Hand-over note: crop-spraying contractor

The customer sprays orchards, rice and steep ground, and builds most of its own field equipment. It wants an electric multirotor drone that sprays where a tractor can't go, and will assemble and maintain the machines itself. It plans thirty a year.

**What it has to do**
- Carry 90 kg of spray liquid, and show the pilot how much is left.
- Spray at least 10 l/min over a swath of at least 7 m.
- Hover for at least 8 minutes with a full tank, drawing no more than 74 kW.
- Weigh no more than 260 kg with batteries and an empty tank.
- Hold its height and land under control if any one battery, motor or speed controller fails, even with a full tank.
- Touch down on hard ground at 0.5 m/s with a full tank.

**What it has to fit**
- Ready to fly, it stands on a pad of 5.0 m by 5.5 m, blades included.
- It travels in a closed trailer. It must come apart with hand tools into pieces no more than 2.8 m long, 1.4 m wide and 1.7 m high.
- The customer's chargers serve lithium packs of 89 V nominal.

**Handling in the field**
- Batteries are changed between flights, without tools, by one person. Nothing lifted in the change may weigh more than 25 kg.
- A person standing beside the machine must be able to reach a stop that cuts all the rotors without stepping under a blade. The pilot needs a stop from a distance too.

**Where it works**
- Outdoors, in sun, dust and light rain, and in its own spray mist. Batteries and electrics must be sheltered from all of these.

We saw the trailer and the chargers, so those figures are fixed. The loading crew works right beside the machine all day, which is why they pressed us on the stop.

# The design

**What the machine really weighs**

The brief allows 260 kg empty and 90 kg of liquid, so 350 kg at take-off. Frames in sheet and tube tend to come out heavy, so I size the drives for 400 kg, or 3,924 N in hover. Three more cases shape the structure: full thrust, one battery lost, and a loaded touchdown.

**Eight rotors on four corners**

Four single rotors would be simplest, but losing one motor brings the machine down. Eight rotors in a ring would fit the pad at about 1.45 m each. They would sweep 13.2 m² against 7.8 m² for four stacked pairs, so they'd hover on less power. But their discs would almost touch all the way round, leaving no way in to the body, and there would be eight arms to fit.

I choose four coaxial pairs with 1,574 mm propellers. The rotor axes stand 2,900 mm apart lengthwise, 3,100 mm across at the front and 3,400 mm at the rear. Between front and rear discs lies a lane 2,900 − 1,574 = 1,326 mm wide. A stop button sits on each flank in that lane: with only one, a loader on the other side would have more than 8 m to walk round the blades.

**One rotor axis, from torque to bearing**

I estimate that a pair gives 610 + 380 N in hover at 1,800 rpm, since the lower rotor works in the upper one's wake. Four pairs give 3,960 N. The torques are 46 and 38 N m, against a motor rated at 50. That 8% in hand rests on my estimate, so hover torque must be measured. At 2,250 rpm a pair gives 975 + 605 N for 75 and 62 N m, against a peak of 80.

At 0.32 N m per ampere, hover takes 46 / 0.32 = 144 A from a controller rated at 160 A. The propeller bolts straight to the motor's bell, without a reducer. Two 6205 bearings carry each rotor. One is clamped and takes thrust both ways, because the lower motor hangs upside down; 975 N is small beside its static rating of about 7.8 kN. The other slides, preloaded by a 250 N wave spring.

**Four batteries, crossed over**

One pack would weigh 80 kg and two would weigh 40 kg each, both too heavy to lift. Four modules of 20 kg, 88.8 V and 40 Ah hold 14.2 kWh. Eight minutes at 74 kW takes 9.9 kWh, or 69%.

Each module feeds the lower motor at its own corner and the upper motor across the diagonal. These turn opposite ways, so losing both leaves pitch, roll and yaw in balance. The thrust left is 2 × 1,580 + 2 × 975 = 5,110 N.

**Arms that plug in**

A folding arm would put a hinge where bending is greatest: 1,580 N × 1.48 m = 2.3 kN m. Across a frame 124 mm high that means about 19 kN on the hinge's latch, and any play would soften the arm.

Instead, each arm is a 101.6 × 3.8 mm tube of 6061-T6 that slides into a slit clamp 190 mm long. At the clamp's mouth the stress is 2.34 × 10⁶ / 27,500 = 85 MPa, against a yield of about 275 MPa. The 12 mm lead hole 1.15 m from the rotor axis triples 66 MPa to about 200, so fatigue there has to be worked out before release. Six bolts hold the clamp between the decks, three of them closing its slit, and a seventh crosses the tube. A floating connector mates as the arm slides home.

**A box frame inside a light pod**

The pod could carry the loads itself, but formed plastic is too soft for that. So two 3.04 mm decks of 6061-T6 stand 124 mm apart, joined by folded 5052 rails and webs into a closed box. With a battery out, the corners pull unevenly and twist this box with about (1,580 − 975) × 1.7 = 1.0 kN m. Between the end webs the deck openings are therefore small, except one under the tank, which the screwed-on spray tray bridges.

The pod is formed ASA, 4.6 mm thick. It stands on four printed brackets and is open underneath to drain. Two skids of bent 63.5 × 76.2 mm box tube carry the frame directly. Sprung legs would land more softly, but add joints and mass.

**Liquid in the middle, spray at the tail**

The tank sits midway between the rotors. Half a metre off centre, 90 kg would shift the balance by 90 × 0.5 / 400 = 0.11 m as it emptied. It holds about 93 l and rests on four load cells, which report what is left.

A 7 m boom would overhang the pad and have to fold for the trailer. Two boomless nozzles under the tail throw about 4 m each instead. With a pump of 6 l/min for each, 90 l is out in 7.5 minutes, within one charge.

**Making thirty a year**

- Decks, webs and trays are laser-cut, and folded where they need flanges, which needs no special tooling and asks only for relief at the bends.
- The 120 arm clamps come from one extrusion, then are bored and slit.
- The 240 motor bases and 240 bells are turned from bar, since their seats must be cut anyway.
- Pod and arm skins are formed over one tool each, with 3° of draft. Laminate would be lighter; I accept the mass for a repeatable skin.
- Shoulders, pod brackets and seam strips are sintered PA12, because they follow the pod's curves in small numbers.
- The tank is rotationally moulded, with large radii.
- Motor kits, propellers, controllers, batteries, contactors, pumps, sensors, the loaders' radio stops and the platform for changing batteries are bought.

**Leads and hoses**

Leads of 50 mm² join the batteries to two switch boxes, and 25 mm² leads run on through the arms, all in silicone. Rubber grommets and trims line the holes they pass. Each stop button has one contact in series with each of the four contactor coils, so either button cuts all the rotors. A stop from a distance needs two signal lines high at once: each radio raises one, and the flight controller can raise both. Spray runs in 12 mm push-in tube.

**Assembly and service**

The lower deck, rails, webs and clamps go together first, then the upper deck closes the box. Battery bays, cradle and electrics follow, then tub, spray tray, skids and upper shell. Arms slide in next, and propellers go on last, after each motor's direction is checked.

In service the canopy opens 45° on a locking stay. The front batteries lift out there, and the rear ones slide out through a hatch with quarter-turn studs. Cam levers hold them all. The filter unscrews from below.

**Check against the brief**

- Thirty a year: not shown. The processes chosen suit it, but hours and cost have to be worked out.
- 90 kg of liquid: met by the tank, with about 93 l. Lifting it is to be tested; I estimate a thrust of 6,320 N, 1.6 times the loaded weight.
- Liquid left: met by the load cells; accuracy to be tested.
- 10 l/min: met, 12 by the pumps' rating. Swath of 7 m: to be tested, as the fans pass through the rear rotors' wake.
- 74 kW and 8 minutes: to be tested. Hover needs 4 × 84 N m × 188.5 rad/s = 63 kW at the shafts, so drives must reach 86%.
- 260 kg empty: missed. The pieces come to about 296 kg and the leads to 16 kg more, so it takes off at about 402 kg. Before release, either 52 kg must come out, and from which parts has to be worked out, or the buyer must accept 312 kg.
- One failure in flight: to be tested; 5,110 N is 1.3 times the loaded weight. Holding height then takes up to about 58 N m a motor, above the rated 50, so how long motors and controllers can bear it must be worked out.
- Touchdown at 0.5 m/s: to be tested. I expect about 4.7 g and 180 MPa in the decks. The skids are rigid, so the controls limit the sink rate to 0.4 m/s over the last 2 m.
- Pad: met, 4.47 by 4.97 m against 5.0 by 5.5.
- Trailer: met. The body is about 2.3 × 1.2 × 1.5 m, and an arm with its blades in line is 2.5 m long, within 2.8 × 1.4 × 1.7 m.
- Chargers: met, 88.8 V.
- Battery change: met for weight and tools, 20 kg against 25, and none. Lifting a pack alone over the pod's edge, about 1.3 m up at the rear, is to be tested. Its handle ends up near 1.6 m there, too high for 20 kg all day, so a platform 0.5 m high, with a step halfway up, goes with each machine. Standing on it behind the tail, one person has the handle at 1.1 m. The front packs' handles end up near 1.5 m, so it serves in the lane too, where the reach over the flank is to be tested; it is taken away before take-off.
- Stop beside the machine: met by a button on each flank, in the 1.33 m lane. Reaching one still means walking nearly 2 m in between turning blades, so each loader also carries a radio stop, paired with both of the machine's radios, and nobody has to walk in to cut the rotors. Pressed in flight, it would drop the machine, so a raised collar guards its button against knocks. Stop from a distance, by the pilot or a loader: to be tested.
- Sun, rain, dust and mist: to be tested for what lies in the pod, and its heat in the sun worked out. Missed for the controllers, which are potted, and the vented motors, all out on the arms: they need covers, or the buyer must say whether sealing will do.

The saving in mass isn't in the model yet: it still comes to about 312 kg empty. The radio stops and the platform aren't modelled either; they stay on the ground and add nothing to that figure.

Two vibration modes need care. I estimate that an arm twists at about 41 Hz, only some 9% above the top rotor speed of 37.5 Hz. The blades also excite it at about 1,230 rpm, so the controllers are set to skip the speeds from 1,170 to 1,290 rpm. The airframe warps at about 6 Hz, where the control loops have a notch. Both settings are to be corrected once the modes are measured. If the arm's proves lower, its tube needs a thicker wall. The tank has no baffles, so sloshing must be flown too.

design.py (build123d, millimetres) builds the pieces and their assembly, and ends with product, the parts list, where each made piece names the folder of its shop programs. Its other words: bodies: what moves as one, the first standing still; joins: how the copies of a body hold; joints: a tree, each at 0 in the pose drawn; after: joints that move first; holds_by: the pair that keeps a setting, or hand, or load; loops: pins that close a linkage; cables: drawn only; order: each copy with the way it comes from, and how far; show: about six seconds of the product at work; carries: the load of its use; yearly: how many are made in a year; spec: the ratings, loads, sizes and flows of such a product; drives: what moves each axis; tools: tool points with their payload; balances: it walks, flies, swims or balances. Part 1 of 5:

FILE: design.py
"""Spraying multirotor: a pod on two skids, four arms, eight rotors in coaxial pairs."""
import functools
import math
from bisect import bisect
from collections import namedtuple
from itertools import accumulate

from build123d import *


# Layout
ROTOR_X, FRONT_Y, REAR_Y = 1450, 1550, 1700
FRONT_SWEEP, REAR_SWEEP = 57, 64
ARM_Z = 745
BLADE_ANGLES = (19, 15, 0, 22, 24, 0, 20, 120)  # upper and lower: front right, rear right, front left, rear left
SPINS = (1, -1, -1, 1, -1, 1, 1, -1)  # 1: anticlockwise from above

POD_Z, POD_TILT = 870, 6
POD_ROWS = [  # x, half width, height, depth
    (-1128, 0, 0, 0), (-1112, 165, 80, 205), (-1060, 288, 200, 312), (-950, 372, 335, 326), (-800, 414, 445, 310), (-600, 436, 522, 289),
    (-400, 442, 566, 268), (-200, 442, 586, 247), (0, 438, 574, 226), (200, 428, 533, 205), (400, 408, 464, 184), (600, 372, 371, 163),
    (800, 312, 256, 140), (1000, 210, 126, 104), (1100, 126, 60, 62), (1160, 0, 0, 0)]
FULL_TOP, FULL_BOTTOM, DRAFT = 2.3, 4.5, 3
POD_WALL, LID_WALL, SEAL_T, SEAL_FREE, BOND = 4.6, 3, 3.5, 5, 0.15  # the lids squeeze their soft hollow seals from SEAL_FREE to SEAL_T, and keep rain out; underneath, the pod is open to drain and vent
BELLY_Z = 645.4
CANOPY_EDGE = [(-605, 0), (-595, 125), (-530, 200), (-345, 252), (-80, 303), (190, 326), (465, 318), (715, 282), (824, 213), (862, 105), (870, 0)]
HATCH_EDGE = [(-985, 0), (-968, 188), (-938, 278), (-900, 320), (-800, 324), (-700, 312), (-674, 280), (-680, 180), (-684, 0)]
WINDOW_EDGE = [(-506, 305), (-488, 362), (-430, 391), (-311, 399), (-180, 385), (-48, 355), (65, 313), (131, 265), (152, 205), (127, 135),
               (70, 80), (-18, 45), (-115, 33), (-230, 42), (-340, 78), (-426, 136), (-482, 215)]
LID_LAP, SEAL_EDGE, WINDOW_SEAL_W, WINDOW_SEAL_RISE = 24, 3, 14, 2
WINDOW_LAP = 18  # each pane is bonded behind the shell
WASHER_T, WASHER_FREE = 2, 2.4  # rubber washers under screws and latch nuts, squeezed and free
HATCH_SCREWS = [(x, side * y) for x, y in ((-958, 170), (-692, 180)) for side in (-1, 1)]
SHELL_NOTCH = (668, 200, 38, 12)  # x, length, height, corner; under the front shoulders
TUB_NOTCH_W, TUB_NOTCH_R, TUB_NOTCH_TOP = 180, 20, 120  # under the shoulders
TUB_SCREWS, TUB_HOLE = [(x, side * 110) for x in (-650, -310, 420) for side in (-1, 1)], 9  # the holes let the pod grow in the sun
BRACKET_X, BRACKET_T, BRACKET_HEEL = (454, -462), 8, 12  # front and rear: brackets carry the pod by its upright walls, and the tub's screws only steady its belly
BRACKET_PAD_L, BRACKET_PAD_H, BRACKET_PAD_T, BRACKET_PAD_DROP = 50, 60, 12, 24  # each pad lies just under the seam's strips
BRACKET_FOOT, BRACKET_FOOT_T, BRACKET_FOOT_Y, BRACKET_SCREW_X, BRACKET_SCREW_Y = (45, 80), 10, 290, 15, 262
BELLY_WAY, BELLY_HATCH, BELLY_CORNER = (508, 412), (506, 406), 20  # the gap round the hatch drains the tub
BELLY_SCREWS = [(x, y) for x in (-205, 205) for y in (-150, 150)]
BOSS_D, BOSS_H, BOSS_CROWN, BOSS_POST, BOSS_HOLE, INSERT_D, INSERT_L = 24, 5, 0.15, 10, 10.5, 5, 8  # under the rear hatch's studs
RETAINER_D, RETAINER_T, RETAINER_ROOM = 6.5, 0.5, 0.8  # the rings that keep the studs in the hatch
LANYARD_AT, LANYARD_EYE, LANYARD_DROP = ((-800, 262), (-800, 352)), 9, 190  # on the hatch and on the shell
RIB_T, STRIP_LAP, STRIP_T, STRIP_GAP = 8, 14, 3, 1
STRIP_JOINTS, NOSE_STRIP_FROM = (-1050, -510, 30, 560), 776  # the strips behind the seam run all round, but for the front shoulders
DRIVER_HOLE = 12  # in the belly, under each screw of the sockets' bridges
STRAKE_FOOT, STRAKE_TIP, STRAKE_T = (-988, -398, 852), (-1132, -222, 958), 28
FRONT_SHOULDER_WALL, REAR_SHOULDER_WALL, LEG_SLOT_W, CLAMP_WAY_TOP = 4.5, 3.5, 156, 82
SHOULDER_HOLE, FRONT_TOE = 110, 1475  # round the spar; under the belly a front shoulder ends blunt at this station
FRONT_TOE_ARCS = [((1408, -194), (1450, -166), (1480, -130)), ((1518, 70), (1513, 114), (1498, 150))]  # in plan: where a shoulder runs out under the belly, it ends in a land about 2 high
REAR_TOE_ARCS = [((1580, -70), (1574, -128), (1550, -170)), ((1560, 70), (1524, 142), (1456, 196))]
TOE_TOP, TOE_CUT = -30, 80
FRONT_SEAM, REAR_SEAM, SEAM_W, SEAM_DEPTH = (1388, 22), (1430, 30), 3, 1.2  # round each shoulder: station and lean
FRONT_SHOULDER_ROWS = [  # station, fore, aft, bottom, top
    (1283, -120, 120, -62, 62), (1320, -130, 123, -74, 67), (1360, -160, 127, -89, 78), (1400, -205, 133, -94, 97), (1440, -235, 140, -95, 122),
    (1490, -245, 152, -92, 140), (1540, -245, 170, -80, 145), (1580, -245, 175, -66, 145)]
REAR_SHOULDER_ROWS = [
    (1283, -120, 120, -62, 62), (1330, -125, 129, -67, 66), (1370, -133, 148, -79, 76), (1405, -144, 176, -92, 94), (1445, -154, 202, -97, 116),
    (1490, -162, 218, -97, 128), (1540, -176, 222, -94, 132), (1585, -190, 222, -84, 132), (1620, -195, 222, -68, 132)]

# Canopy hinge, ribs, stay and latches
HINGE_X, HINGE_Z, HINGE_W, CHEEK_T, CANOPY_OPEN = -600, 1390, 100, 14, 45
NECK_R, NECK_T, NECK_START, HINGE_HOLE, STAY_HOLE = 126, 18, -38, 8.4, 6.4
SPINE_FROM, SPINE_TO, SPINE_ROOT, SPINE_TIP = -520, 770, 45, 14
MIDDLE_BOW, FRONT_BOW, BOW_TIP = (100, 280, 62, 42), (716, 218, 42, 23), 20  # place, half width, depth, depth of the notches
STAY_FOOT, STAY_HEAD, STAY_EYE_W, STAY_BODY, STAY_SLOT, FORK_T = (-336, 1080), (-445, 1400), 10, 190, 22, 7
LATCH_AT, LATCH_LEAN, HANDLE_L, HANDLE_W = (664, 315), 14, 90, 22  # the handle turns about its front end, and swings down away from the canopy
CAM_REACH, CAM_DEPTH, CAM_W, CAM_T, LATCH_D, LATCH_HOLE, HANDLE_Z = 96, 30, 24, 4.76, 16, 16.5, 3.5
HOOK_L, HOOK_W, PIN_D, PIN_L = 28, 10, 6, 26
BACKING_D, BACKING_Z = 64, -11
KEEPER_W, KEEPER_X, KEEPER_L, KEEPER_CHEEK, KEEPER_PLAY = 54, 7, 78, 10, 1.5

# Arms: stations run from the column toward the pod
SPAR_D, SPAR_WALL, SPAR_FROM, SPAR_TO = 101.6, 3.8, 80, 1680  # drawn tube, within 0.2. With this wall an arm twists at 41 Hz: above the rotors' 30 in hover and 37.5 at most, below the blades' 53 in empty hover
DRAIN_AT, SPAR_DRAIN, SKIN_DRAIN = 478, 8, 12
ARM_WIDTHS = [(70, 58), (110, 65), (168, 70), (260, 72), (400, 75), (600, 81), (765, 87), (1000, 99), (1150, 109), (1280, 120)]  # station, half width
ARM_FROM, ARM_NOSE, OUTER_END, ARM_TO, OUTER_RIB_AT = 70, 168, 765, 1280, 300
ARM_H, ARM_FULL, ARM_WALL, ARM_SEAM = 62, 3, 2.5, 0.5  # each skin is formed in two halves
PAD_Z, SADDLE_L, SADDLE_H, SADDLE_GAP = 63, 168, 30, 0.5
BUSH_HOLE, SIGNAL_HOLE, SIGNAL_AT = 32, 12, 1150
BUSH_STATIONS = (128, 481, 700)
ESC_AT, ESC_L, ESC_W, ESC_H, ESC_EAR = 590, 140, 100, 46, 3
ESC_SCREWS = [(x, y) for x in (-77, 77) for y in (-40, 40)]
PHASE_PLUG_W, SUPPLY_PLUG_W, ESC_PLUG_H, ESC_PLUG_Z, ESC_PLUG_DEPTH, ESC_PLUG_GRIP = 48, 42, 20, 30, 18, 3  # the leads end in plugs, sunk into a controller's ends
GUIDE_RING_L, GUIDE_WALL, GUARD_D, GUARD_BORE = 30, 2, 14, 6.8  # each bolt crosses the spar inside a nylon guard
DUCT_FROM, DUCT_TO, DUCT_W, DUCT_H, DUCT_WALL = 130, 450, 38.1, 25.4, 1.6
SIGNAL_FROM, SIGNAL_TO, SIGNAL_W, SIGNAL_H = 730, 1130, 25.4, 12.7
DUCT_BUSH_WALL, DUCT_BUSH_L, DUCT_BUSH_LIP = 1, 8, 1.5
TAPE_L, TAPE_W, TAPE_T, DUCT_Z = 300, 19, 1.6, 63.2  # foam tape, pressed between a duct and the arm's crown
COLUMN_D, COLUMN_WALL, COLUMN_L, COLUMN_SEAT, COLUMN_SCREW_Z, COLUMN_VENT = 120.65, 4.76, 250, 114.5, 103, 20
SOCKET_D, SOCKET_WALL, SOCKET_BORE, SOCKET_FROM, SOCKET_TO, SOCKET_BOLT_AT, SOCKET_GAP = 107.95, 4.76, 102, 30, 230, 195, 0.1

# The connector at each arm's root, which mates as the arm slides home
CAP_L, CAP_T, CAP_D, CAP_TIP, CAP_WINDOW = 154, 8, 100, 88, (84, 50)
PLUG_W, PLUG_H, PLUG_BACK, PLUG_NOSE, PLUG_LIP, PLUG_KEY = 60, 52, 24, 20, 3, 12
PLUG_SCREW_Y, PLUG_EAR, MATE_GAP = 38.5, 9, 1.5  # the plug stops short of the socket's face and floor, so that the key bolt alone sets the arm's length
JACK_W, JACK_H, JACK_L, JACK_EAR_AT, JACK_EAR, JACK_SCREW_Z = 66, 58, 33, 8, 19, 39
FLOAT, FLOAT_D, FLOAT_FLANGE, FLOAT_LIP = 2.5, 14, 17, 2  # the socket hangs in two rubber bushes, which give 2 each way
BRIDGE_T, BRIDGE_RIM, BRIDGE_LEG, BRIDGE_LEG_W = 20, 8, 56, 14
POLE_Y, POLE_Z, SIGNAL_POLE = 14, 12, (12, 23)

# Motor, along z from the column's end
DRUM_D, DRUM_H, HUB_D, HUB_Z = 196, 100, 80, 104
MOUNT_D, MOUNT_T, SPIGOT_D, SPIGOT_L, MOUNT_POCKET, MOUNT_WEB, MOUNT_HOLE = 120.5, 5, 114.2, 34, 98, 8, 46
BASE_T, BASE_EDGE, BASE_HUB_D, BASE_HUB_Z, BASE_PCD, RECESS_D = 10, 8, 104, 20, 82, 120.7
TOWER_D, TOWER_Z, TOWER_STEP_D, TOWER_BORE = 63.92, 82, 70, 46
VENT_R, VENT_W, VENT_ARC, LEAD_SLOT = 78, 20, 30, (38, 16)
BEARING_D, BEARING_BORE, BEARING_W, INNER_RING_D = 52, 25, 15, 33.6  # 6205, sealed, clearance C3
BEARING_Z, RACE_W, RACE_DEPTH = (8, 67), 5, 0.6
CUP_D, CUP_SHRINK, CUP_LIP, CUP_ROOM = 57, 0.07, 3, 3  # steel cups, shrunk into the tower: they stay tight to 120 C. Beside its bearing each has room for a clamp ring or a spring
FIXED_CLOSURE, SLIDING_CLOSURE = 0.042, 0.019  # a cup's bore closes by so much as it is shrunk in, and is ground larger by that
FIXED_SEAT, SLIDING_SEAT = 51.995 + FIXED_CLOSURE, 52.02 + SLIDING_CLOSURE  # 52 K6 and 52 G6 once the cups are in the tower
SEAT_RING_D, RING_NIP = 51.8, 0.03  # the clamp ring is ground to stand proud of its motor base by RING_NIP
STATOR_D, STATOR_BORE, STATOR_Z, STATOR_H, STATOR_TEETH, COIL_END = 170, 64, 30, 45, 36, 7
MAGNET_D, MAGNET_Z, MAGNET_H, MAGNET_POLES, AIR_GAP = 188, 28, 49, 42, 0.8
BELL_FROM, BELL_SEAT, BELL_BORE, BELL_FLOOR, BELL_WEB, HEAD_POCKET = 11, 188.1, 186, 85, 4, 35
VANE_T, VANE_ROOT, VANE_FILLET = 6, 42, 10
OUTLET_Z, OUTLET_H, OUTLET_CUTTER, OUTLET_R, OUTLET_ARC = 84, 12, 50, 115, 36
SHAFT_HEAD_D, SHAFT_HEAD_T, SHAFT_SEAT, SHAFT_END, RELIEF_D, RELIEF_W = 34, 4, 25.05, -19, 17.5, 3.15
JOURNAL_D, JOURNAL_END, THREAD_D, THREAD_PITCH, PILOT_PLAY, HEAD_SINK = 25.01, 11.5, 20, 1.5, 0.05, 0.3
SLEEVE_D, SLEEVE_BORE = 31, 25.2
LOCK_NUT_D, LOCK_NUT_H, LOCK_NUT_FACE, LOCK_NUT_STEP, LOCK_NUT_SLOT = 38, 16, 33, 1, (2, 4)  # its face covers the 6205's abutment of 30.6, and touches the inner ring only
PILOT_D, PILOT_H, PROP_PCD, PROP_HUB_D, PROP_HUB_T, PLATE_D, PLATE_T = 20, 14, 60, 88, 32, 84, 4.76
BLADE_ROWS = [  # radius, chord, pitch angle, thickness, rise
    (20, 70, 0, 29, 0), (60, 72, 2, 28, 0), (100, 86, 11, 24, 0), (150, 118, 19, 18, 0), (210, 140, 20, 14, 1), (300, 138, 19, 12, 3),
    (420, 120, 16.5, 10, 6), (560, 96, 14, 7.5, 11), (680, 70, 12.5, 5.5, 15), (748, 46, 11.5, 4, 18), (787, 16, 11.5, 2, 20)]

# Skids: rounded box tube, bent soft over a mandrel in one leaning plane; they are aged once their feet are welded on
SKID_W, SKID_H, SKID_WALL, SKID_CORNER = 63.5, 76.2, 2.5, 19
SKID_BEND, SKID_RAKE, SKID_LEAN, LEG_Y = 190, 16, 12, 372
FOOT_T, FOOT_NOSE, FOOT_TAIL = 9.53, 56, 55
LEG_SCREW_DROP = 34  # the feet seal the tube, and a screw in each leg closes the hole that vents the weld

# Frame
DECK_T, FRAME_H, DECK_HALF, DECK_FROM, DECK_TO, DECK_END_HALF, EAR_HALF = 3.04, 124, 305, -930, 850, 165, 75
CLAMP_L, CLAMP_W, CLAMP_WALL, CLAMP_GAP, CLAMP_BORE = 190, 142, 4, 3, 101.9  # bored; a spar slides in while the bolts are slack, and three of them then close the slit by about 0.5
CLAMP_CORE, CLAMP_LEAD_IN, CLAMP_RIB, WEB_SCREW_Z = 99.5, 1, (16, 12), 40  # the bore as extruded; depth and height of the ribs that the webs are screwed to
RAIL_SCREWS, END_SCREWS, END_WEB_AT = (-20, 20), (20, 55), 72  # along a clamp: the rail meets its closed side, and an end web the lower jaw of its slit side
CLAMP_ROWS, CLAMP_BOLT_Y, KEY_BOLT_AT, KEY_BOLT_X, KEY_HOLE = (-75, 0, 75), 61, 1542, 37, 6.6
CHANNEL_T, CHANNEL_R, FLANGE_W, RIVET_LINE, RIVET_HOLE = 1.9, 2, 28, 16, 5.1
WEB_X, HEEL_WEB_X = 280, -604  # a cross web before the tank, one behind it, and one under the heel of the rear batteries
WEB_WINDOW, RAIL_WINDOW, END_WINDOW, END_WINDOW_Y, END_FLANGE = (240, 80, 39), (48, 46, 22), (104, 78, 20), 64, 100  # windows: length, height, corner
FILTER_WAY, DECK_DRAIN, DECK_DRAINS = 160, 60, [(x, y) for x in (-450, 380) for y in (-170, 170)]  # between the end webs the decks carry the frame's twist, so their openings are small and round, but for the one that the spray tray closes
LOWER_WINDOWS, UPPER_WINDOWS = [(760, -70, 130, 140), (-868, 0, 76, 140)], [(738, 0, 92, 290)]  # beyond the end webs: x, y, length, width
RAIL_RIVETS, WEB_RIVETS, END_RIVETS = [-650, *[132 * k for k in range(-4, 4)], 512], [-240 + 160 * k for k in range(4)], [44 * k for k in range(-2, 3)]
TAB_RIVET_Z, TAB_EDGE = 30, 12
STIFFENER_X, STIFFENER_L, STIFFENER_H, STIFFENER_RIVETS = 96, 460, 22, [107 * k for k in range(-2, 3)]
CLINCH = {4: (5.4, 7.9, 2), 5: (6.4, 8.7, 2), 6: (8.7, 11, 4)}  # self-clinching nuts: hole, body, height
LIP_RELIEF, TRIM_T = 6, 1.5

# Supply
BATTERY_L, BATTERY_W, BATTERY_H, BATTERY_X, BATTERY_PLAY, BATTERY_LEAD_IN = 200, 175, 318, 505, 0.75, 8
BLOCK_L, BLOCK_T, BLOCK_H, BLOCK_Z = 70, 34, 60, 250
TRAY_T, TRAY_R, TRAY_LIP, MAT_T, MAT_L, MAT_ROWS = 2.28, 2.5, 50, 4, 180, (-150, -40, 40, 150)
TRAY_SCREWS, TRAY_WINDOW = [(x, y) for x in (-80, 80) for y in (-178, 178)], (95, 180, 66)  # window: y, length, width
TIE_X, TIE_L, BAR_L, GUIDE_L, BAR_W, BAR_WALL = 65, 380, 100, 190, 25.4, 3.175
TIE_PLATE_L, TIE_PLATE_W, TIE_PLATE_T, TIE_HOLE, TIE_DROP = 110, 38.1, 9.53, 9, 15  # each rod ends in a plate, TIE_DROP under its tray's floor
LEVER_L, LEVER_W, LEVER_H, BAR_DROP = 63, 18, 22, 1  # with its lever raised, a bar drops onto its stop nut and turns to lie in the gap between the packs
BULKHEAD_X, BULKHEAD_H, BULKHEAD_LIP, WING_L, WING_FOOT, WING_GAP = 316, 320, 24, 150, 110, 0.1
BULKHEAD_SCREWS, BULKHEAD_SCREW_LINE = (-140, 0, 140), 15
REST_X, REST_LEAN, REST_H, REST_FOOT, REST_WING, REST_GAP, REST_LIFT = 595, 30, 215, 34, 110, 0.1, 4  # the rear batteries lean aft, and pull straight out through the rear hatch
REST_SCREWS, REST_SCREW_LINE = (-110, -80, 80, 110), 22
ANCHOR_Y, ANCHOR_T, ANCHOR_SCREWS = 95, 9, [(x, y) for x in (-28, 28) for y in (-36, 36)]
BOX_X, BOX_L, BOX_W, BOX_H, BOX_WALL, BOX_FLOOR, BOX_FOOT, STUD_Z = (730, 803), 214, 356, 100, 3, 14, 4, 66  # front and rear: each lid lies under an opening of the shell
BOX_SCREWS = [(x, side * y) for x, y in ((-93, 100), (81, 78)) for side in (-1, 1)]
LID_SCREWS = [(x, y) for x in (-86, 86) for y in (-169, 169)]
GASKET_W, GASKET_T, GASKET_FREE, GASKET_R = 4.5, 2, 2.8, 55
FUSE_AT, FUSE_PITCH, CONTACTOR_AT, CONTACTOR_PITCH, POST_AT, POST_PITCH = (-62, 92), 60, (-8, 45), 28, (2, 120), 32
PRECHARGE_AT, CONVERTER_AT, TAP_AT, PARTITION_AT, PARTITION_H = (46, 84), (-79, 0), (44, 0), (-44, 100), 84
CONVERTER_SIZE = (58, 37, 34)  # a quarter brick on its heat sink
LUG_L, LUG_D, LUG_BARREL = 37, 14, 22  # tubular lug M8 for 50 mm2, from its stud to its barrel's end
TWIN_REACH, TWIN_SLOT, SMALL_PORT = LUG_L + 32, (28, 16), (85, 0)
LINK_W, LINK_T = 20, 4.76

# Spray system
TANK_L, TANK_W, TANK_H, TANK_R, TANK_EDGE, TANK_WALL, TANK_DRAFT = 600, 480, 362, 80, 50, 4, 2  # it lifts out through the canopy's opening
TANK_RIB_Y, TANK_RIB_L, TANK_RIB_R, TANK_RIB_DEPTH = 140, 400, 20, 9
SUMP_D, SUMP_TIP, SUMP_H, DRAIN_D, FILLER_X, FILLER_D = 170, 90, 40, 25, 0, 120
BEAM_X, BEAM_L, BEAM_W, BEAM_T, CELL_Y, CELL_H = 130, 530, 25.4, 19.05, 250, 30
CELL_AT = [(x, y) for x in (-BEAM_X, BEAM_X) for y in (-CELL_Y, CELL_Y)]
CRADLE_T, CRADLE_R, CRADLE_LIP, CRADLE_HOLE, STRAP_X, CUSHION_L, CUSHION_T = 2.28, 2.5, 45, 190, 200, 370, 15
CRADLE_SCREWS = [(x, y) for x in (-BEAM_X, BEAM_X) for y in (-218, 218)]
NECK_VENT, NECK_VENTS = (24, 10), 8  # windows in the filler neck, right under the tank's roof
FILTER_HEAD, FILTER_D, FILTER_BORE, FILTER_DROP, FILTER_THREAD, FILTER_FLOOR_Z, SCREEN_D, SCREEN_BORE = 56, 48, 42, 12, 14, 683, 28, 26
SPRAY_TRAY, SPRAY_WAY, SPRAY_SCREWS = (500, 400), (460, 350), [(x, y) for x in range(-200, 201, 100) for y in (-188, 188)] + [(x, y) for x in (-240, 240) for y in (-110, 0, 110)]
HOSE_Z, PUMP_AT, METER_AT, TUBE_DROP, TUBE_LANE, TUBE_Z, PORT_D = 748, (180, 0), (60, 128), (-90, 128), 70, 664, 18
NOZZLE_AT, NOZZLE_TURN, NOZZLE_HOLE = (-885, 125), 120, 80  # each is screwed on through its hole, and throws its fan outward and aft, clear of the pod and the legs, into a rear rotor's wake
VENT_D, BOWL_D, BOWL_H, OVERFLOW_AT, OVERFLOW_HOLE, COCK_Z, COCK_HOLE = 10, 230, 30, (0, 325), 30, 655, 70

# Avionics
SHELF_FROM, SHELF_TO, SHELF_W, SHELF_T = -92, 140, 292, 2.28
DAMPER_D, DAMPER_H, DAMPER_END, DAMPER_WALL = 24, 22, 7, 1.5  # hollow and soft: the shelf swings at 6 to 15 Hz, half the rotors' speed at most
COVER_FROM, COVER_TO, COVER_W, COVER_H, COVER_WALL, COVER_SLOPE = -90, 176, 236, 70, 2, 30
COVER_SCREWS = [(x, y) for x in (-60, 120) for y in (-126, 126)]
DAMPER_AT = [(x, y) for x in (-22, 84) for y in (-85, 85)]
BOARD_AT, BOARD_L, BOARD_W, BOARD_R, BOARD_T, STANDOFF_H = (55, 0), 140, 220, 3, 1.6, 10
BOARD_HOLES = [(x, y) for x in (-65, 65) for y in (-105, 0, 105)]
PILOT_AT, FRONT_RADIO_AT, REAR_RADIO_AT = (-55, 0), (26, -138), (130, 0)  # one radio on the front lid and one on the cover: each sees the half that the batteries and the tank hide from the other
ANTENNA_AT, SEAT_L, SEAT_W, SEAT_T, SEAT_PAD = (-390, 235, 1310), 112, 60, 4, 44  # satellite receivers with the compasses: under the roof, above the metal and away from the heavy leads
RADAR_AT, RADAR_LEAD, RADAR_HOLE, LEAD_HOLE = (760, 85), (742, 110), 124, 18
STOP_AT, MASTER_AT, SWITCH_D, SWITCH_HOLE, SWITCH_L = ((330, 396), (330, -396)), (250, 405), 22, 22.5, 45  # a stop button on each flank, and the key on the left, in the lane between the rotors
SOCKET_COLUMNS = {55: ("front contactor", "front battery", "antenna", "front load cell", "rear load cell", "rear contactor", "rear battery"),
                  -55: ("radio", "pump", "flow meter", "front upper controller", "front lower controller", "rear upper controller", "rear lower controller")}
SOCKET_ROW, SOCKET_PITCH = 10, 14
BOARD_SOCKETS = {(use, side): (x, -side * y) for side in (-1, 1) for use, x, y in (
    *[(use, x, SOCKET_ROW + SOCKET_PITCH * k) for x, uses in SOCKET_COLUMNS.items() for k, use in enumerate(uses)],
    ("converter", -20, 100), *[(f"stop button {k + 1}", 22, y) for k, y in enumerate((10, 30, 52, 80))], ("master switch", -10, 45), ("flight controller", -22, 18))}
BOARD_SOCKETS["radar", 1] = (-20, -32)
EARS = {"fuse": 96, "contactor": 72, "post": 72, "precharge": 44, "converter": 72, "tap": 44, "pilot": 112, "radio": 92, "antenna": 92, "radar": 104,
        "pump": 90, "meter": 56, "nozzle": 56, "cell": 62}  # distance between the two screws of each bought unit
EAR_T = 4

LOW_Z, HIGH_Z = ARM_Z - FRAME_H / 2, ARM_Z + FRAME_H / 2
UNDER_Z, TOP_Z = LOW_Z - DECK_T, HIGH_Z + DECK_T
LEG_Z = UNDER_Z - FOOT_T
RAIL_Y = DECK_HALF - FLANGE_W
TAB_H = FRAME_H - 2 * (CHANNEL_R + CHANNEL_T + LIP_RELIEF)
CUP_Z = (BEARING_Z[0] + BEARING_W + CUP_LIP, BEARING_Z[1] - CUP_ROOM - CUP_LIP)
CUP_H = CUP_LIP + BEARING_W + CUP_ROOM
JACK_SEAT = JACK_EAR_AT + PLUG_LIP + FLOAT_LIP
SPRAY_Z, SPACER_H = UNDER_Z - DECK_T, UNDER_Z - BELLY_Z - POD_WALL
BATTERY_Y = (BAR_W + BATTERY_W) / 2 + BATTERY_PLAY
TRAY_L, TRAY_W = BATTERY_L + 2 * (BATTERY_PLAY + TRAY_T), 2 * BATTERY_Y + BATTERY_W + 2 * (BATTERY_PLAY + TRAY_T)
BATTERY_PORTS = [(BATTERY_X - TRAY_L / 2 - 17, side * TRAY_WINDOW[0]) for side in (1, -1)]  # for the front batteries' signal leads
BULKHEAD_W = TRAY_W + 2 * (CHANNEL_T + WING_GAP)
CRADLE_Z = TOP_Z + CELL_H + BEAM_T
TANK_Z = CRADLE_Z + CRADLE_T + CUSHION_T
TAIL_X, NOSE_X = POD_ROWS[0][0], POD_ROWS[-1][0]
POD = Pos(0, 0, POD_Z) * Rot(0, POD_TILT, 0)
FLIP = Rot(180, 0, 0)
FOOT, HEAD = (Align.CENTER, Align.CENTER, Align.MIN), (Align.CENTER, Align.CENTER, Align.MAX)
CORNERS = [(1, -1), (-1, -1), (1, 1), (-1, 1)]  # front right, rear right, front left, rear left


def sin(degrees):
    return math.sin(math.radians(degrees))


def cos(degrees):
    return math.cos(math.radians(degrees))


def spot(place, x=0, y=0, z=0):
    return (place * Pos(x, y, z)).position


def way(place, x=0, y=0, z=0):
    return spot(place, x, y, z) - place.position


ARMS = [Pos(end * ROTOR_X, side * (FRONT_Y if end > 0 else REAR_Y), ARM_Z) * Rot(0, 0, -side * (180 - FRONT_SWEEP if end > 0 else REAR_SWEEP)) for end, side in CORNERS]
LEG_STATIONS = [(FRONT_Y - LEG_Y) / sin(FRONT_SWEEP), (REAR_Y - LEG_Y) / sin(REAR_SWEEP)] * 2
CLAMP_STATIONS = [KEY_BOLT_AT - end * KEY_BOLT_X for end, side in CORNERS]
CLAMPS = [arm * Pos(s, 0, 0) for arm, s in zip(ARMS, CLAMP_STATIONS)]
LEG_FRONT, LEG_REAR = (spot(ARMS[k], LEG_STATIONS[k]).X for k in (0, 1))
ENDS = [Rot(0, 0, 0), Rot(0, 0, 180)]
SLIT_SIDES = [end * side for end, side in CORNERS]  # toward the decks' ends
RAILS = [Pos(0, 0, ARM_Z) * side * Pos(0, RAIL_Y, 0) for side in (Pos(), FLIP)]
WEBS = [Pos(x, 0, ARM_Z) * Rot(0, 0, turn) for x, turn in ((WEB_X, 90), (-WEB_X, -90), (HEEL_WEB_X, 90))]
TAB_HOLES = [(spot(web, 0, RIVET_LINE).X, z) for web in WEBS for z in (-TAB_RIVET_Z, TAB_RIVET_Z)]
END_CORNERS = [spot(CLAMPS[k], END_WEB_AT, SLIT_SIDES[k] * CLAMP_W / 2) for k in (0, 1)]
END_WEBS = [Pos(corner.X, 0, ARM_Z) * end * Rot(0, 0, -90) for corner, end in zip(END_CORNERS, ENDS)]
RIVETS = [spot(place, x, RIVET_LINE) for places, xs in ((RAILS, RAIL_RIVETS), (WEBS, WEB_RIVETS), (END_WEBS, END_RIVETS)) for place in places for x in xs]
SWITCH_WINDOW_X = (RAIL_RIVETS[6] + RAIL_RIVETS[7]) / 2  # the window in each rail that the switches' leads pass
STIFFENERS = [end * Pos(STIFFENER_X, 0, HIGH_Z) * Rot(0, 0, 90) * Rot(0, 180, 0) for end in ENDS]
CROSS_RIVETS = [spot(place, x, -RIVET_LINE) for place in STIFFENERS for x in STIFFENER_RIVETS]
TAB_RIVETS = [rail * Pos(x, CHANNEL_T, z) * Rot(-90, 0, 0) for rail in RAILS for x, z in TAB_HOLES]
RAIL_SEATS, END_SEATS = ([clamp * Pos(x, hand * slit * (CLAMP_W / 2 + CHANNEL_T), z) * Rot(-90 * hand * slit, 0, 0) for clamp, slit in zip(CLAMPS, SLIT_SIDES) for x in xs for z in zs]
                         for hand, xs, zs in ((-1, RAIL_SCREWS, (-WEB_SCREW_Z, WEB_SCREW_Z)), (1, END_SCREWS, (-WEB_SCREW_Z,))))
CLAMP_BOLTS = [spot(clamp, CLAMP_ROWS[2], side * CLAMP_BOLT_Y) for clamp in CLAMPS for side in (-1, 1)]
SKID_BOLTS = [spot(clamp, x, side * CLAMP_BOLT_Y) for clamp in CLAMPS for x in CLAMP_ROWS[:2] for side in (-1, 1)]
KEY_BOLTS = [spot(arm, KEY_BOLT_AT) for arm in ARMS]
BRIDGES = [arm * Pos(SPAR_TO + CAP_T + PLUG_LIP + MATE_GAP + JACK_SEAT + BRIDGE_T / 2, 0, 0) for arm in ARMS]
BRIDGE_SCREWS = [spot(bridge, 0, side * BRIDGE_LEG) for bridge in BRIDGES for side in (-1, 1)]
HEEL = ENDS[1] * Pos(REST_X, 0, TOP_Z)
REST = HEEL * Rot(0, REST_LEAN, 0) * Plane((0, 0, 0), (0, -1, 0), (-1, 0, 0)).location
REST_SEATS = [HEEL * Pos(-REST_SCREW_LINE, y, CHANNEL_T) for y in REST_SCREWS]
TRAYS = [Pos(BATTERY_X, 0, TOP_Z), HEEL * Rot(0, REST_LEAN, 0) * Pos(-CHANNEL_T - REST_GAP - TRAY_L / 2, 0, REST_LIFT)]
TRAY_SEATS = [TRAYS[0] * Pos(*at, TRAY_T) for at in TRAY_SCREWS]
BOXES = [end * Pos(x, 0, TOP_Z + BOX_FOOT) for end, x in zip(ENDS, BOX_X)]
BULKHEADS = [end * Plane((BULKHEAD_X, 0, TOP_Z + BULKHEAD_H / 2), (0, 1, 0), (1, 0, 0)).location for end in ENDS]
BULKHEAD_SEATS = [end * Pos(BULKHEAD_X + BULKHEAD_SCREW_LINE, y, TOP_Z + CHANNEL_T) for end in ENDS for y in BULKHEAD_SCREWS]
BRACKET_SEATS = [Pos(BRACKET_X[end < 0] + x, side * BRACKET_SCREW_Y, TOP_Z + BRACKET_FOOT_T) for end, side in CORNERS for x in (-BRACKET_SCREW_X, BRACKET_SCREW_X)]
CELLS = [Pos(*at, TOP_Z) for at in CELL_AT]
PUMPS = [end * Pos(*PUMP_AT, UNDER_Z) * Rot(0, 0, -45) for end in ENDS]
METERS = [end * Pos(*METER_AT, UNDER_Z) * Rot(0, 0, 90) for end in ENDS]
NOZZLES = [Pos(NOZZLE_AT[0], side * NOZZLE_AT[1], UNDER_Z) * Rot(0, 0, side * NOZZLE_TURN - 90) * FLIP for side in (1, -1)]
RADAR = Pos(*RADAR_AT, UNDER_Z) * Rot(0, 0, 90) * FLIP


def ears(places, unit):
    """The seats of the two screws of each bought unit."""
    return [place * Pos(side * EARS[unit] / 2, 0, EAR_T) for place in places for side in (-1, 1)]


def plan(points):
    return [(p.X, p.Y) for p in (q.position if isinstance(q, Location) else q for q in points)]


def through(ts, vs):
    """The natural cubic spline through the values vs at ts, as a function."""
    n, h = len(ts), [b - a for a, b in zip(ts, ts[1:])]
    lead, rest, bow = [1.0] * n, [0.0] * n, [0.0] * n
    for i in range(1, n - 1):
        f = h[i - 1] / lead[i - 1] if i > 1 else 0
        lead[i] = 2 * (h[i - 1] + h[i]) - f * h[i - 1]
        rest[i] = 6 * ((vs[i + 1] - vs[i]) / h[i] - (vs[i] - vs[i - 1]) / h[i - 1]) - f * rest[i - 1]
    for i in range(n - 2, 0, -1):
        bow[i] = (rest[i] - h[i] * bow[i + 1]) / lead[i]

    def at(t):
        i = min(max(bisect(ts, t) - 1, 0), n - 2)
        a, b = (ts[i + 1] - t) / h[i], (t - ts[i]) / h[i]
        return a * vs[i] + b * vs[i + 1] + ((a ** 3 - a) * bow[i] + (b ** 3 - b) * bow[i + 1]) * h[i] ** 2 / 6
    return at


def even(rows, start, end, count):
    """Rows at even steps, on smooth curves through the given ones."""
    curves = [through([r[0] for r in rows], [r[i] for r in rows]) for i in range(1, len(rows[0]))]
    return [(x, *(curve(x) for curve in curves)) for x in (start + (end - start) * k / (count - 1) for k in range(count))]


def ring(points):
    return Wire([Edge.make_spline([Vector(p) for p in points], periodic=True, parameters=list(range(len(points) + 1)))])


def oval(x, y0, y1, z0, z1):
    """A section of an arm or shoulder: fuller than an ellipse."""
    points = []
    for turn in range(-90, 270, 15):
        r = (abs(cos(turn)) ** ARM_FULL + abs(sin(turn)) ** ARM_FULL) ** (-1 / ARM_FULL)
        points.append((x, (y0 + y1 + (y1 - y0) * r * cos(turn)) / 2, (z0 + z1 + (z1 - z0) * r * sin(turn)) / 2))
    return ring(points)


def turned(profile):
    """The section (radius, z) of a round piece, upright in the XZ plane."""
    return Face(Wire.make_polygon([(r, 0, z) for r, z in profile]))


def strip(edge, inner, z):
    """A rib between two curves, each of arcs through an odd number of points."""
    with BuildPart() as rib:
        with BuildSketch(Plane.XY.offset(z)):
            with BuildLine():
                for line in (edge, inner):
                    for k in range(0, len(line) - 1, 2):
                        ThreePointArc(*line[k:k + 3])
                Line(edge[0], inner[0])
                Line(edge[-1], inner[-1])
            make_face()
        extrude(amount=RIB_T, dir=(0, 0, 1))
    return rib.part


# Where the M4 clinch nuts sit
LOWER_NUTS = plan(ears([RADAR], "radar")) + SPRAY_SCREWS
UPPER_NUTS = plan(ears(CELLS, "cell") + TRAY_SEATS + REST_SEATS + [box * Pos(*at) for box in BOXES for at in BOX_SCREWS] + BULKHEAD_SEATS + BRACKET_SEATS)
PUMP_NUTS, NOZZLE_NUTS = plan(ears(PUMPS, "pump") + ears(METERS, "meter")), plan(ears(NOZZLES, "nozzle"))


# ---------------------------------------------------------------- the pod's skin

def station(x):
    return math.acos(1 - 2 * (x - TAIL_X) / (NOSE_X - TAIL_X))


HALF, HIGH, DEEP = (through([station(r[0]) for r in POD_ROWS], [r[i] for r in POD_ROWS]) for i in (1, 2, 3))


def skin_point(along, turn, side):
    """along runs from 0 at the tail to pi at the nose, turn from 0 on the left to pi on the right; side is 1 above the seam and -1 below."""
    n, high = (FULL_TOP, HIGH(along)) if side > 0 else (FULL_BOTTOM, DEEP(along))
    r = (abs(math.cos(turn)) ** n + abs(math.sin(turn)) ** n) ** (-1 / n)
    z = high * r * math.sin(turn)
    return TAIL_X + (NOSE_X - TAIL_X) * (1 - math.cos(along)) / 2, (HALF(along) - z * sin(DRAFT)) * r * math.cos(turn), side * z


def skin_offset(along, turn, side, out):
    p, a, b = (skin_point(along + s, turn + t, side) for s, t in ((0, 0), (1e-5, 0), (0, 1e-5)))
    a, b = ([v - u for u, v in zip(p, q)] for q in (a, b))
    normal = (a[1] * b[2] - a[2] * b[1], a[2] * b[0] - a[0] * b[2], a[0] * b[1] - a[1] * b[0])
    return [u - side * out * v / math.hypot(*normal) for u, v in zip(p, normal)]


def solve(rising, low, high):
    for _ in range(30):
        middle = (low + high) / 2
        low, high = (middle, high) if rising(middle) < 0 else (low, middle)
    return middle


def skin_plane(x, y):
    """The tangent plane of the upper shell over a point of its plan."""
    turn = solve(lambda t: y - skin_point(station(x), t, 1)[1], 0, math.pi)
    at = Vector(skin_point(station(x), turn, 1))
    normal = Vector(skin_offset(station(x), turn, 1, 1)) - at
    return Plane(at, Vector(1, 0, 0) - normal * normal.X, normal)


def skin_section(x, side, out, skirt):
    points = []
    for turn in (k * math.pi / 24 for k in range(25)):
        along = solve(lambda s: skin_offset(s, turn, side, out)[0] - x, 0.001, math.pi - 0.001)
        points.append(Vector(x, *skin_offset(along, turn, side, out)[1:]))
    for k in (0, -1):
        points[k] = Vector(x, points[k].Y + math.copysign(sin(DRAFT), points[k].Y) * (skirt + side * points[k].Z), -side * skirt)
    return Wire([Edge.make_spline(points, parameters=list(range(25))), Edge.make_line(points[-1], points[0])])


@functools.cache
def pod_body(side, out, skirt=1):
    """Half of the pod as a solid, its skin moved outward by out; it reaches a little past the seam."""
    steps = [0.035 + (math.pi - 0.095) * k / 400 for k in range(401)]
    run = [0, *accumulate(math.dist(skin_point(a, math.pi / 4, side), skin_point(b, math.pi / 4, side)) + 900 * (b - a) for a, b in zip(steps, steps[1:]))]
    along = through(run, steps)
    return Solid.make_loft([skin_section(skin_offset(along(run[-1] * k / 59), math.pi / 4, side, out)[0], side, out, skirt - out / 20) for k in range(60)])


@functools.cache
def outline(name, inset=0):
    """The edge of the canopy or hatch in plan, or of a window seen from the side, moved inward by inset."""
    half = {"canopy": CANOPY_EDGE, "hatch": HATCH_EDGE}.get(name)
    curve = Edge.make_spline([Vector(p) for p in (half + [(x, -y) for x, y in half[-2:0:-1]] if half else WINDOW_EDGE)], periodic=True)
    ways = [curve.tangent_at(k % 96 / 96) for k in range(97)]
    points = [curve.position_at(k % 96 / 96) + ways[k].cross(Vector(0, 0, inset)) for k in range(97)]
    return Wire([Edge.make_spline(points[k:k + 9], [ways[k], ways[k + 8]]) for k in range(0, 96, 8)])


def roof_prism(name, inset=0):
    return Solid.extrude(Face(outline(name, inset)).moved(Pos(0, 0, 60)), (0, 0, 600))


def window_prism(side, inset=0):
    return Solid.extrude(Plane.XZ.offset(-side * 200) * Face(outline("window", inset)), (0, side * 300, 0))


def latch_plane(side):
    return skin_plane(LATCH_AT[0], side * LATCH_AT[1]).location * Rot(0, 0, side * LATCH_LEAN)


def tub_notch(corner):
    """The plan of the way through the tub for an arm's clamp and a skid's foot."""
    end = CLAMP_STATIONS[corner] + CLAMP_L / 2 + 10
    points = [spot(POD.inverse() * ARMS[corner], x, y * TUB_NOTCH_W / 2, -10) for x, y in ((1300, -1), (end, -1), (end, 1), (1300, 1))]
    face = Face(Wire.make_polygon([(p.X, p.Y, 0) for p in points]))
    return face.fillet_2d(TUB_NOTCH_R, face.vertices())


def belly_holes():
    """Place and diameter of the holes for the radar, the nozzles and the filler's overflow."""
    holes = ((RADAR_AT, RADAR_HOLE), *[(at, NOZZLE_HOLE) for at in plan(NOZZLES)], (OVERFLOW_AT, OVERFLOW_HOLE))
    return [(plan([spot(POD.inverse(), *at, BELLY_Z)])[0], d) for at, d in holes]


def belly_way():
    """The plan of the opening through which the spray tray drops out."""
    with BuildSketch() as opening, Locations(plan([spot(POD.inverse(), 0, 0, BELLY_Z)])):
        RectangleRounded(*BELLY_WAY, BELLY_CORNER + 2)
    return opening.face()


def make_tub():
    with BuildPart() as tub:
        add(pod_body(-1, 0))
        add(pod_body(-1, -POD_WALL), mode=Mode.SUBTRACT)
        split(bisect_by=Plane.XY.offset(-BOND / 2), keep=Keep.BOTTOM)
        with BuildSketch(Plane.XY.offset(5)):
            add([tub_notch(0), tub_notch(2)])
        with BuildSketch(Plane.XY.offset(-TUB_NOTCH_TOP)):
            add([tub_notch(1), tub_notch(3), belly_way()])
            for at, d in belly_holes():
                with Locations(at):
                    Circle(d / 2)
        extrude(amount=300, dir=(0, 0, -1), mode=Mode.SUBTRACT)
        for places, d in ((TUB_SCREWS, TUB_HOLE), (plan(BRIDGE_SCREWS), DRIVER_HOLE)):
            with Locations(*[POD.inverse() * Pos(*at, BELLY_Z) for at in places]):
                Cylinder(d / 2, 30, mode=Mode.SUBTRACT)
    return tub.part


def make_belly_hatch():
    with BuildPart() as hatch:
        with BuildSketch():
            RectangleRounded(*BELLY_HATCH, BELLY_CORNER)
            Circle(COCK_HOLE / 2, mode=Mode.SUBTRACT)
            with Locations(*BELLY_SCREWS):
                Circle(3, mode=Mode.SUBTRACT)
        extrude(amount=LID_WALL)
    return hatch.part


def shell_holes():
    """Seat and diameter of the holes for the latches, the switches and the hatch's bosses."""
    return [*[(latch_plane(side), LATCH_HOLE) for side in (-1, 1)], *[(skin_plane(*at).location, SWITCH_HOLE) for at in (*STOP_AT, MASTER_AT)],
            *[(skin_plane(*at).location, BOSS_HOLE) for at in HATCH_SCREWS]]


def make_upper_shell():
    with BuildPart() as shell:
        add(pod_body(1, 0))
        add(pod_body(1, -POD_WALL), mode=Mode.SUBTRACT)
        split(bisect_by=Plane.XY.offset(BOND / 2))
        add([roof_prism("canopy", LID_LAP), roof_prism("hatch", LID_LAP), window_prism(-1), window_prism(1)], mode=Mode.SUBTRACT)
        with BuildSketch(Plane.XZ), Locations((SHELL_NOTCH[0], 0)):
            RectangleRounded(SHELL_NOTCH[1], 2 * SHELL_NOTCH[2], SHELL_NOTCH[3])
        extrude(amount=500, both=True, mode=Mode.SUBTRACT)
        add([Cylinder(d / 2, 30, mode=Mode.PRIVATE).moved(seat) for seat, d in shell_holes()], mode=Mode.SUBTRACT)
    return shell.part


def patch(prism, inner, outer):
    """What lies inside a prism and between two offsets of the upper skin."""
    with BuildPart() as part:
        add(prism)
        add(pod_body(1, outer), mode=Mode.INTERSECT)
        add(pod_body(1, inner), mode=Mode.SUBTRACT)
    return part.part


def make_canopy():
    return patch(roof_prism("canopy"), SEAL_T, SEAL_T + LID_WALL)


def make_rear_hatch():
    with BuildPart() as hatch:
        add(patch(roof_prism("hatch"), SEAL_T, SEAL_T + LID_WALL))
        with Locations(*[skin_plane(*at).location for at in HATCH_SCREWS]):
            Cylinder(2.25, 30, mode=Mode.SUBTRACT)
    return hatch.part

def make_hatch_boss():
    """Bonded under the shell. Its post holds a stud's receptacle, and stops the hatch when the seal is squeezed."""
    top, bore, room = POD_WALL + SEAL_T + BOND / 2, INSERT_D / 2 + BOND, RETAINER_D / 2 + 0.25
    floor = top - RETAINER_ROOM - INSERT_L
    with BuildPart() as boss:
        revolve(turned([(0, floor), (bore, floor), (bore, top - RETAINER_ROOM), (room, top - RETAINER_ROOM), (room, top), (BOSS_POST / 2, top), (BOSS_POST / 2, 0),
                        (BOSS_D / 2, -BOSS_CROWN), (BOSS_D / 2, -BOSS_H), (0, -BOSS_H)]), Axis.Z)
    return boss.part


def make_lanyard_anchor():
    with BuildPart() as anchor:
        revolve(turned([(0, 0), (10, -BOSS_CROWN), (10, -2), (0, -2)]), Axis.Z)
        with BuildSketch(Plane.YZ), Locations((0, 3 - LANYARD_EYE)):
            RectangleRounded(11, 10, 2)
            Circle(2.5, mode=Mode.SUBTRACT)
        extrude(amount=2, both=True)
    return anchor.part


def make_canopy_rib():
    """Lies beside the gooseneck, and carries the canopy from there to its nose."""
    top, bottom = [], []
    for k in range(25):
        along = station(SPINE_FROM + (SPINE_TO - SPINE_FROM) * k / 24)
        turn = solve(lambda t: HINGE_W / 2 + BOND + RIB_T - skin_offset(along, t, 1, SEAL_T - BOND)[1], 0, math.pi / 2)
        x, _, z = skin_offset(along, turn, 1, SEAL_T - BOND)
        top.append((x, z))
        bottom.append((x, z - SPINE_ROOT - (SPINE_TIP - SPINE_ROOT) * (k / 24) ** 2))
    return strip(top, bottom, 0)


def bow_plane(x):
    """Across the canopy and square to its crown."""
    crown = skin_plane(x, 0)
    return Plane(crown.origin, (0, 1, 0), crown.x_dir)


def bow(x, half, deep, notch):
    """A rib across the canopy, notched for the two that run along it."""
    plane = bow_plane(x)
    local = lambda along, turn: [(Vector(skin_offset(along, turn, 1, SEAL_T - BOND)) - plane.origin).dot(axis) for axis in (plane.x_dir, plane.y_dir, plane.z_dir)]
    at = lambda turn: local(solve(lambda along: local(along, turn)[2] - RIB_T, station(x - 150), station(x + 20)), turn)[:2]
    first = solve(lambda turn: half - at(turn)[0], 0.4, math.pi / 2)
    top = [tuple(at(first + (math.pi - 2 * first) * k / 16)) for k in range(17)]
    with BuildPart() as rib:
        add(strip(top, [(y, z - deep + (deep - BOW_TIP) * (y / half) ** 2) for y, z in top], 0))
        with GridLocations(HINGE_W + 2 * BOND + RIB_T, 0, 2, 1):
            Box(RIB_T + 2 * BOND, 2 * notch, 4 * RIB_T, mode=Mode.SUBTRACT)
    return rib.part


def make_middle_bow():
    return bow(*MIDDLE_BOW)


@functools.cache
def make_front_bow():
    return bow(*FRONT_BOW)


def make_canopy_seal():
    return patch(roof_prism("canopy", SEAL_EDGE) - roof_prism("canopy", LID_LAP - SEAL_EDGE), 0, SEAL_FREE)


def make_hatch_seal():
    with BuildPart() as seal:
        add(patch(roof_prism("hatch", SEAL_EDGE) - roof_prism("hatch", LID_LAP - SEAL_EDGE), 0, SEAL_FREE))
        with Locations(*[skin_plane(*at).location for at in HATCH_SCREWS]):
            Cylinder(BOSS_HOLE / 2, 30, mode=Mode.SUBTRACT)
    return seal.part


def other_hand(right):
    with BuildPart() as left:
        mirror(right, about=Plane.XZ)
    return left.part


@functools.cache
def make_right_window():
    return patch(window_prism(-1, -WINDOW_LAP), -POD_WALL - BOND - LID_WALL, -POD_WALL - BOND)


def make_left_window():
    return other_hand(make_right_window())


@functools.cache
def make_right_window_seal():
    return patch(window_prism(-1, BOND) - window_prism(-1, WINDOW_SEAL_W), -POD_WALL - BOND, WINDOW_SEAL_RISE)


def make_left_window_seal():
    return other_hand(make_right_window_seal())


def seam_strip(start, end, inner=0):
    """A length of the strap behind the seam, from y = inner to the left. Bonded into the tub first, it leads the shell's rim into line and laps both."""
    with BuildPart() as strap:
        with Locations((start + STRIP_GAP / 2, inner, 0)):
            Box(end - start - STRIP_GAP, 1000, STRIP_LAP, align=Align.MIN)
        add(pod_body(1, -POD_WALL - BOND), mode=Mode.INTERSECT)
        add(pod_body(1, -POD_WALL - BOND - STRIP_T), mode=Mode.SUBTRACT)
        mirror(about=Plane.XY)
    return strap.part


def make_tail_strip():
    return seam_strip(TAIL_X, STRIP_JOINTS[0], -500)


def make_rear_strip():
    return seam_strip(*STRIP_JOINTS[:2])


def make_middle_strip():
    return seam_strip(*STRIP_JOINTS[1:3])


def make_front_strip():
    return seam_strip(*STRIP_JOINTS[2:])


def make_nose_strip():
    return seam_strip(NOSE_STRIP_FROM, NOSE_X, STRIP_GAP / 2)


def pod_bracket(x):
    """On the right. Its foot is screwed to the upper deck, its heel bears on the lower deck's edge, and its pad is bonded to the tub's wall. The blade gives as the pod grows in the sun."""
    inside = lambda depth: pod_body(-1, -POD_WALL - BOND - depth).moved(POD)
    wall, top = -HALF(station(x)), POD_Z - x * sin(POD_TILT) / cos(POD_TILT) - BRACKET_PAD_DROP
    with BuildPart() as pad:
        with Locations((x, wall, top)):
            Box(BRACKET_PAD_L, BRACKET_PAD_H, BRACKET_PAD_H, align=HEAD)
        add(inside(BRACKET_PAD_T), mode=Mode.SUBTRACT)
    with BuildPart() as bracket:
        with BuildSketch(Plane.YZ.offset(x)):
            Polygon((-DECK_HALF, UNDER_Z), (-DECK_HALF, TOP_Z + BRACKET_FOOT_T), (wall, top), (wall, top - BRACKET_PAD_H), (-DECK_HALF - BRACKET_HEEL, UNDER_Z), align=None)
        extrude(amount=BRACKET_T / 2, both=True)
        add(pad.part)
        add(inside(0), mode=Mode.INTERSECT)
        with BuildSketch(Plane.XY.offset(TOP_Z)):
            with Locations((x, -BRACKET_FOOT_Y)):
                RectangleRounded(*BRACKET_FOOT, 6)
            with Locations((x, -BRACKET_SCREW_Y)), GridLocations(2 * BRACKET_SCREW_X, 0, 2, 1):
                Circle(2.25, mode=Mode.SUBTRACT)
        extrude(amount=BRACKET_FOOT_T)
    return bracket.part


@functools.cache
def make_front_right_bracket():
    return pod_bracket(BRACKET_X[0])


@functools.cache
def make_rear_right_bracket():
    return pod_bracket(BRACKET_X[1])


def make_front_left_bracket():
    return other_hand(make_front_right_bracket())


def make_rear_left_bracket():
    return other_hand(make_rear_right_bracket())


def shoulder(corner, rows, wall, seam, toes):
    """The fairing between arm and pod, in the frame of a right arm. Its back wall is bonded to the pod, and leaves a way for the arm's clamp."""
    into_arm = ARMS[corner].inverse() * POD
    rows = even(rows, rows[0][0], rows[-1][0], 14)
    shrunk = lambda by: Solid.make_loft([oval(x + by, y0 + by, y1 - by, z0 + by, z1 - by) for x, y0, y1, z0, z1 in rows])
    with BuildPart() as groove:
        with Locations(Pos(seam[0], 0, 0) * Rot(0, -seam[1], 0)):
            Box(SEAM_W, 600, 400)
        add(shrunk(SEAM_DEPTH), mode=Mode.SUBTRACT)
    with BuildPart() as back:
        with Locations((rows[0][0], 0, 0)):
            Box(400, 600, 400, align=(Align.MIN, Align.CENTER, Align.CENTER))
        for side in (-1, 1):
            add(pod_body(side, BOND + wall).moved(into_arm), mode=Mode.SUBTRACT)
        with BuildSketch(Plane.YZ.offset(rows[0][0])), Locations((0, CLAMP_WAY_TOP)):
            RectangleRounded(LEG_SLOT_W + 10, 250, 20, align=(Align.CENTER, Align.MAX))
        extrude(amount=400)
    with BuildPart() as hollow:
        add(shrunk(wall))
        add(back.part, mode=Mode.INTERSECT)
    with BuildPart() as part:
        add(shrunk(0))
        add(groove.part, mode=Mode.SUBTRACT)
        add(hollow.part, mode=Mode.SUBTRACT)
        with BuildSketch(Plane.YZ.offset(rows[0][0] - 1)):
            Circle(SHOULDER_HOLE / 2)
        extrude(amount=wall + 2, mode=Mode.SUBTRACT)
        with BuildSketch(Plane.XY.offset(-40)), Locations((LEG_STATIONS[corner] + 135, 0)):
            RectangleRounded(400, LEG_SLOT_W, 45)
        extrude(amount=-80, mode=Mode.SUBTRACT)
        for side in (-1, 1):
            add(pod_body(side, BOND).moved(into_arm), mode=Mode.SUBTRACT)
        for start, middle, end in toes:
            with BuildSketch(Plane.XY.offset(TOE_TOP)):
                with BuildLine():
                    ThreePointArc(start, middle, end)
                    Polyline(end, Vector(end) + (TOE_CUT, 0), Vector(start) + (TOE_CUT, 0), start)
                make_face()
            extrude(amount=TOE_CUT, dir=(0, 0, -1), mode=Mode.SUBTRACT)
    return part.part


@functools.cache
def make_front_right_shoulder():
    with BuildPart() as part:
        add(shoulder(0, FRONT_SHOULDER_ROWS, FRONT_SHOULDER_WALL, FRONT_SEAM, FRONT_TOE_ARCS))
        with Locations((FRONT_TOE, 0, 0)):
            Box(100, 300, 300, align=(Align.MIN, Align.MAX, Align.CENTER), mode=Mode.SUBTRACT)
    return part.part


@functools.cache
def make_rear_right_shoulder():
    return shoulder(1, REAR_SHOULDER_ROWS, REAR_SHOULDER_WALL, REAR_SEAM, REAR_TOE_ARCS)


def make_front_left_shoulder():
    return other_hand(make_front_right_shoulder())


def make_rear_left_shoulder():
    return other_hand(make_rear_right_shoulder())


@functools.cache
def make_right_strake():
    foot, tip = Vector(STRAKE_FOOT), Vector(STRAKE_TIP)
    inward = (tip - foot).cross(Vector(0, 0, 1)).normalized()
    with BuildPart() as strake:
        with BuildSketch(Plane(foot, inward, tip - foot)):
            with Locations((50, 0)):
                RectangleRounded(110, STRAKE_T, 11)
        extrude(amount=(tip - foot).length)
        fillet(strake.faces().sort_by(Axis(foot, tip - foot))[-1].edges(), 8)
        add(pod_body(-1, BOND).moved(POD), mode=Mode.SUBTRACT)
    return strake.part


def make_left_strake():
    return other_hand(make_right_strake())


# ---------------------------------------------------------------- canopy hinge, stay and latches

def make_hinge_bracket():
    with BuildPart() as bracket:
        with BuildSketch(Plane.XZ):
            Polygon((HINGE_X - 38, HINGE_Z + 12), (HINGE_X + 70, HINGE_Z + 42), (HINGE_X + 70, HINGE_Z + 90), (HINGE_X - 38, HINGE_Z + 90), align=None)
        extrude(amount=HINGE_W / 2 + 40, both=True)
        for offset_y in (HINGE_W / 2 + 0.5, -HINGE_W / 2 - 0.5 - CHEEK_T):
            with BuildSketch(Plane.XZ.offset(offset_y)):
                with Locations((HINGE_X, HINGE_Z + 20)):
                    SlotCenterToCenter(40, 32, rotation=90)
            extrude(amount=CHEEK_T)
        with BuildSketch(Plane.XZ), Locations((HINGE_X, HINGE_Z)):
            Circle(HINGE_HOLE / 2)
        extrude(amount=HINGE_W, both=True, mode=Mode.SUBTRACT)
        add(pod_body(1, -POD_WALL - BOND).moved(POD), mode=Mode.INTERSECT)
    return bracket.part


def make_gooseneck():
    pivot = Vector(HINGE_X, HINGE_Z)
    with BuildPart() as neck:
        with BuildSketch(Plane.XZ):
            with Locations(pivot):
                Circle(12)
                SlotCenterPoint((NECK_R / 2 * cos(NECK_START), NECK_R / 2 * sin(NECK_START)), (0, 0), NECK_T - 1)
            SlotArc(Edge.make_circle(NECK_R, Plane(pivot), NECK_START, 36), NECK_T)
            Polygon(*[pivot + Vector(p) for p in ((NECK_R - 4, 40), (300, 72), (300, 110), (NECK_R - 4, 110))], align=None)
            with Locations(pivot):
                Circle(HINGE_HOLE / 2, mode=Mode.SUBTRACT)
        extrude(amount=HINGE_W / 2, both=True)
        with Locations((HINGE_X + NECK_R, 0, HINGE_Z + 10)):
            Box(90, STAY_SLOT, NECK_R, align=HEAD, mode=Mode.SUBTRACT)
        for offset_y in (STAY_EYE_W / 2 + 0.5, -STAY_EYE_W / 2 - 0.5 - FORK_T):
            with BuildSketch(Plane.XZ.offset(offset_y)), Locations(STAY_HEAD):
                with Locations((-8, 20)):
                    RectangleRounded(44, 66, 12)
                Circle(STAY_HOLE / 2, mode=Mode.SUBTRACT)
            extrude(amount=FORK_T)
        add(pod_body(1, SEAL_T - BOND).moved(POD), mode=Mode.INTERSECT)
    return neck.part


def make_stay_anchor():
    """Its base lies on the battery side of the rear bulkhead."""
    y, z = STAY_FOOT[1] - TOP_Z - BULKHEAD_H / 2 - ANCHOR_Y, -STAY_FOOT[0] - BULKHEAD_X - CHANNEL_T
    with BuildPart() as anchor:
        with BuildSketch():
            RectangleRounded(80, 96, 10)
            with Locations(*ANCHOR_SCREWS):
                Circle(2.75, mode=Mode.SUBTRACT)
        extrude(amount=ANCHOR_T)
        for offset_x in (STAY_EYE_W / 2 + 0.5, -STAY_EYE_W / 2 - 0.5 - FORK_T):
            with BuildSketch(Plane.YZ.offset(offset_x)):
                Polygon((-44, ANCHOR_T), (44, ANCHOR_T), (y + 8, z + 8), (y - 8, z + 8), align=None)
                with Locations((y, z)):
                    Circle(12)
                    Circle(STAY_HOLE / 2, mode=Mode.SUBTRACT)
            extrude(amount=FORK_T)
    return anchor.part


def stay_length():
    return math.dist(STAY_FOOT, STAY_HEAD)
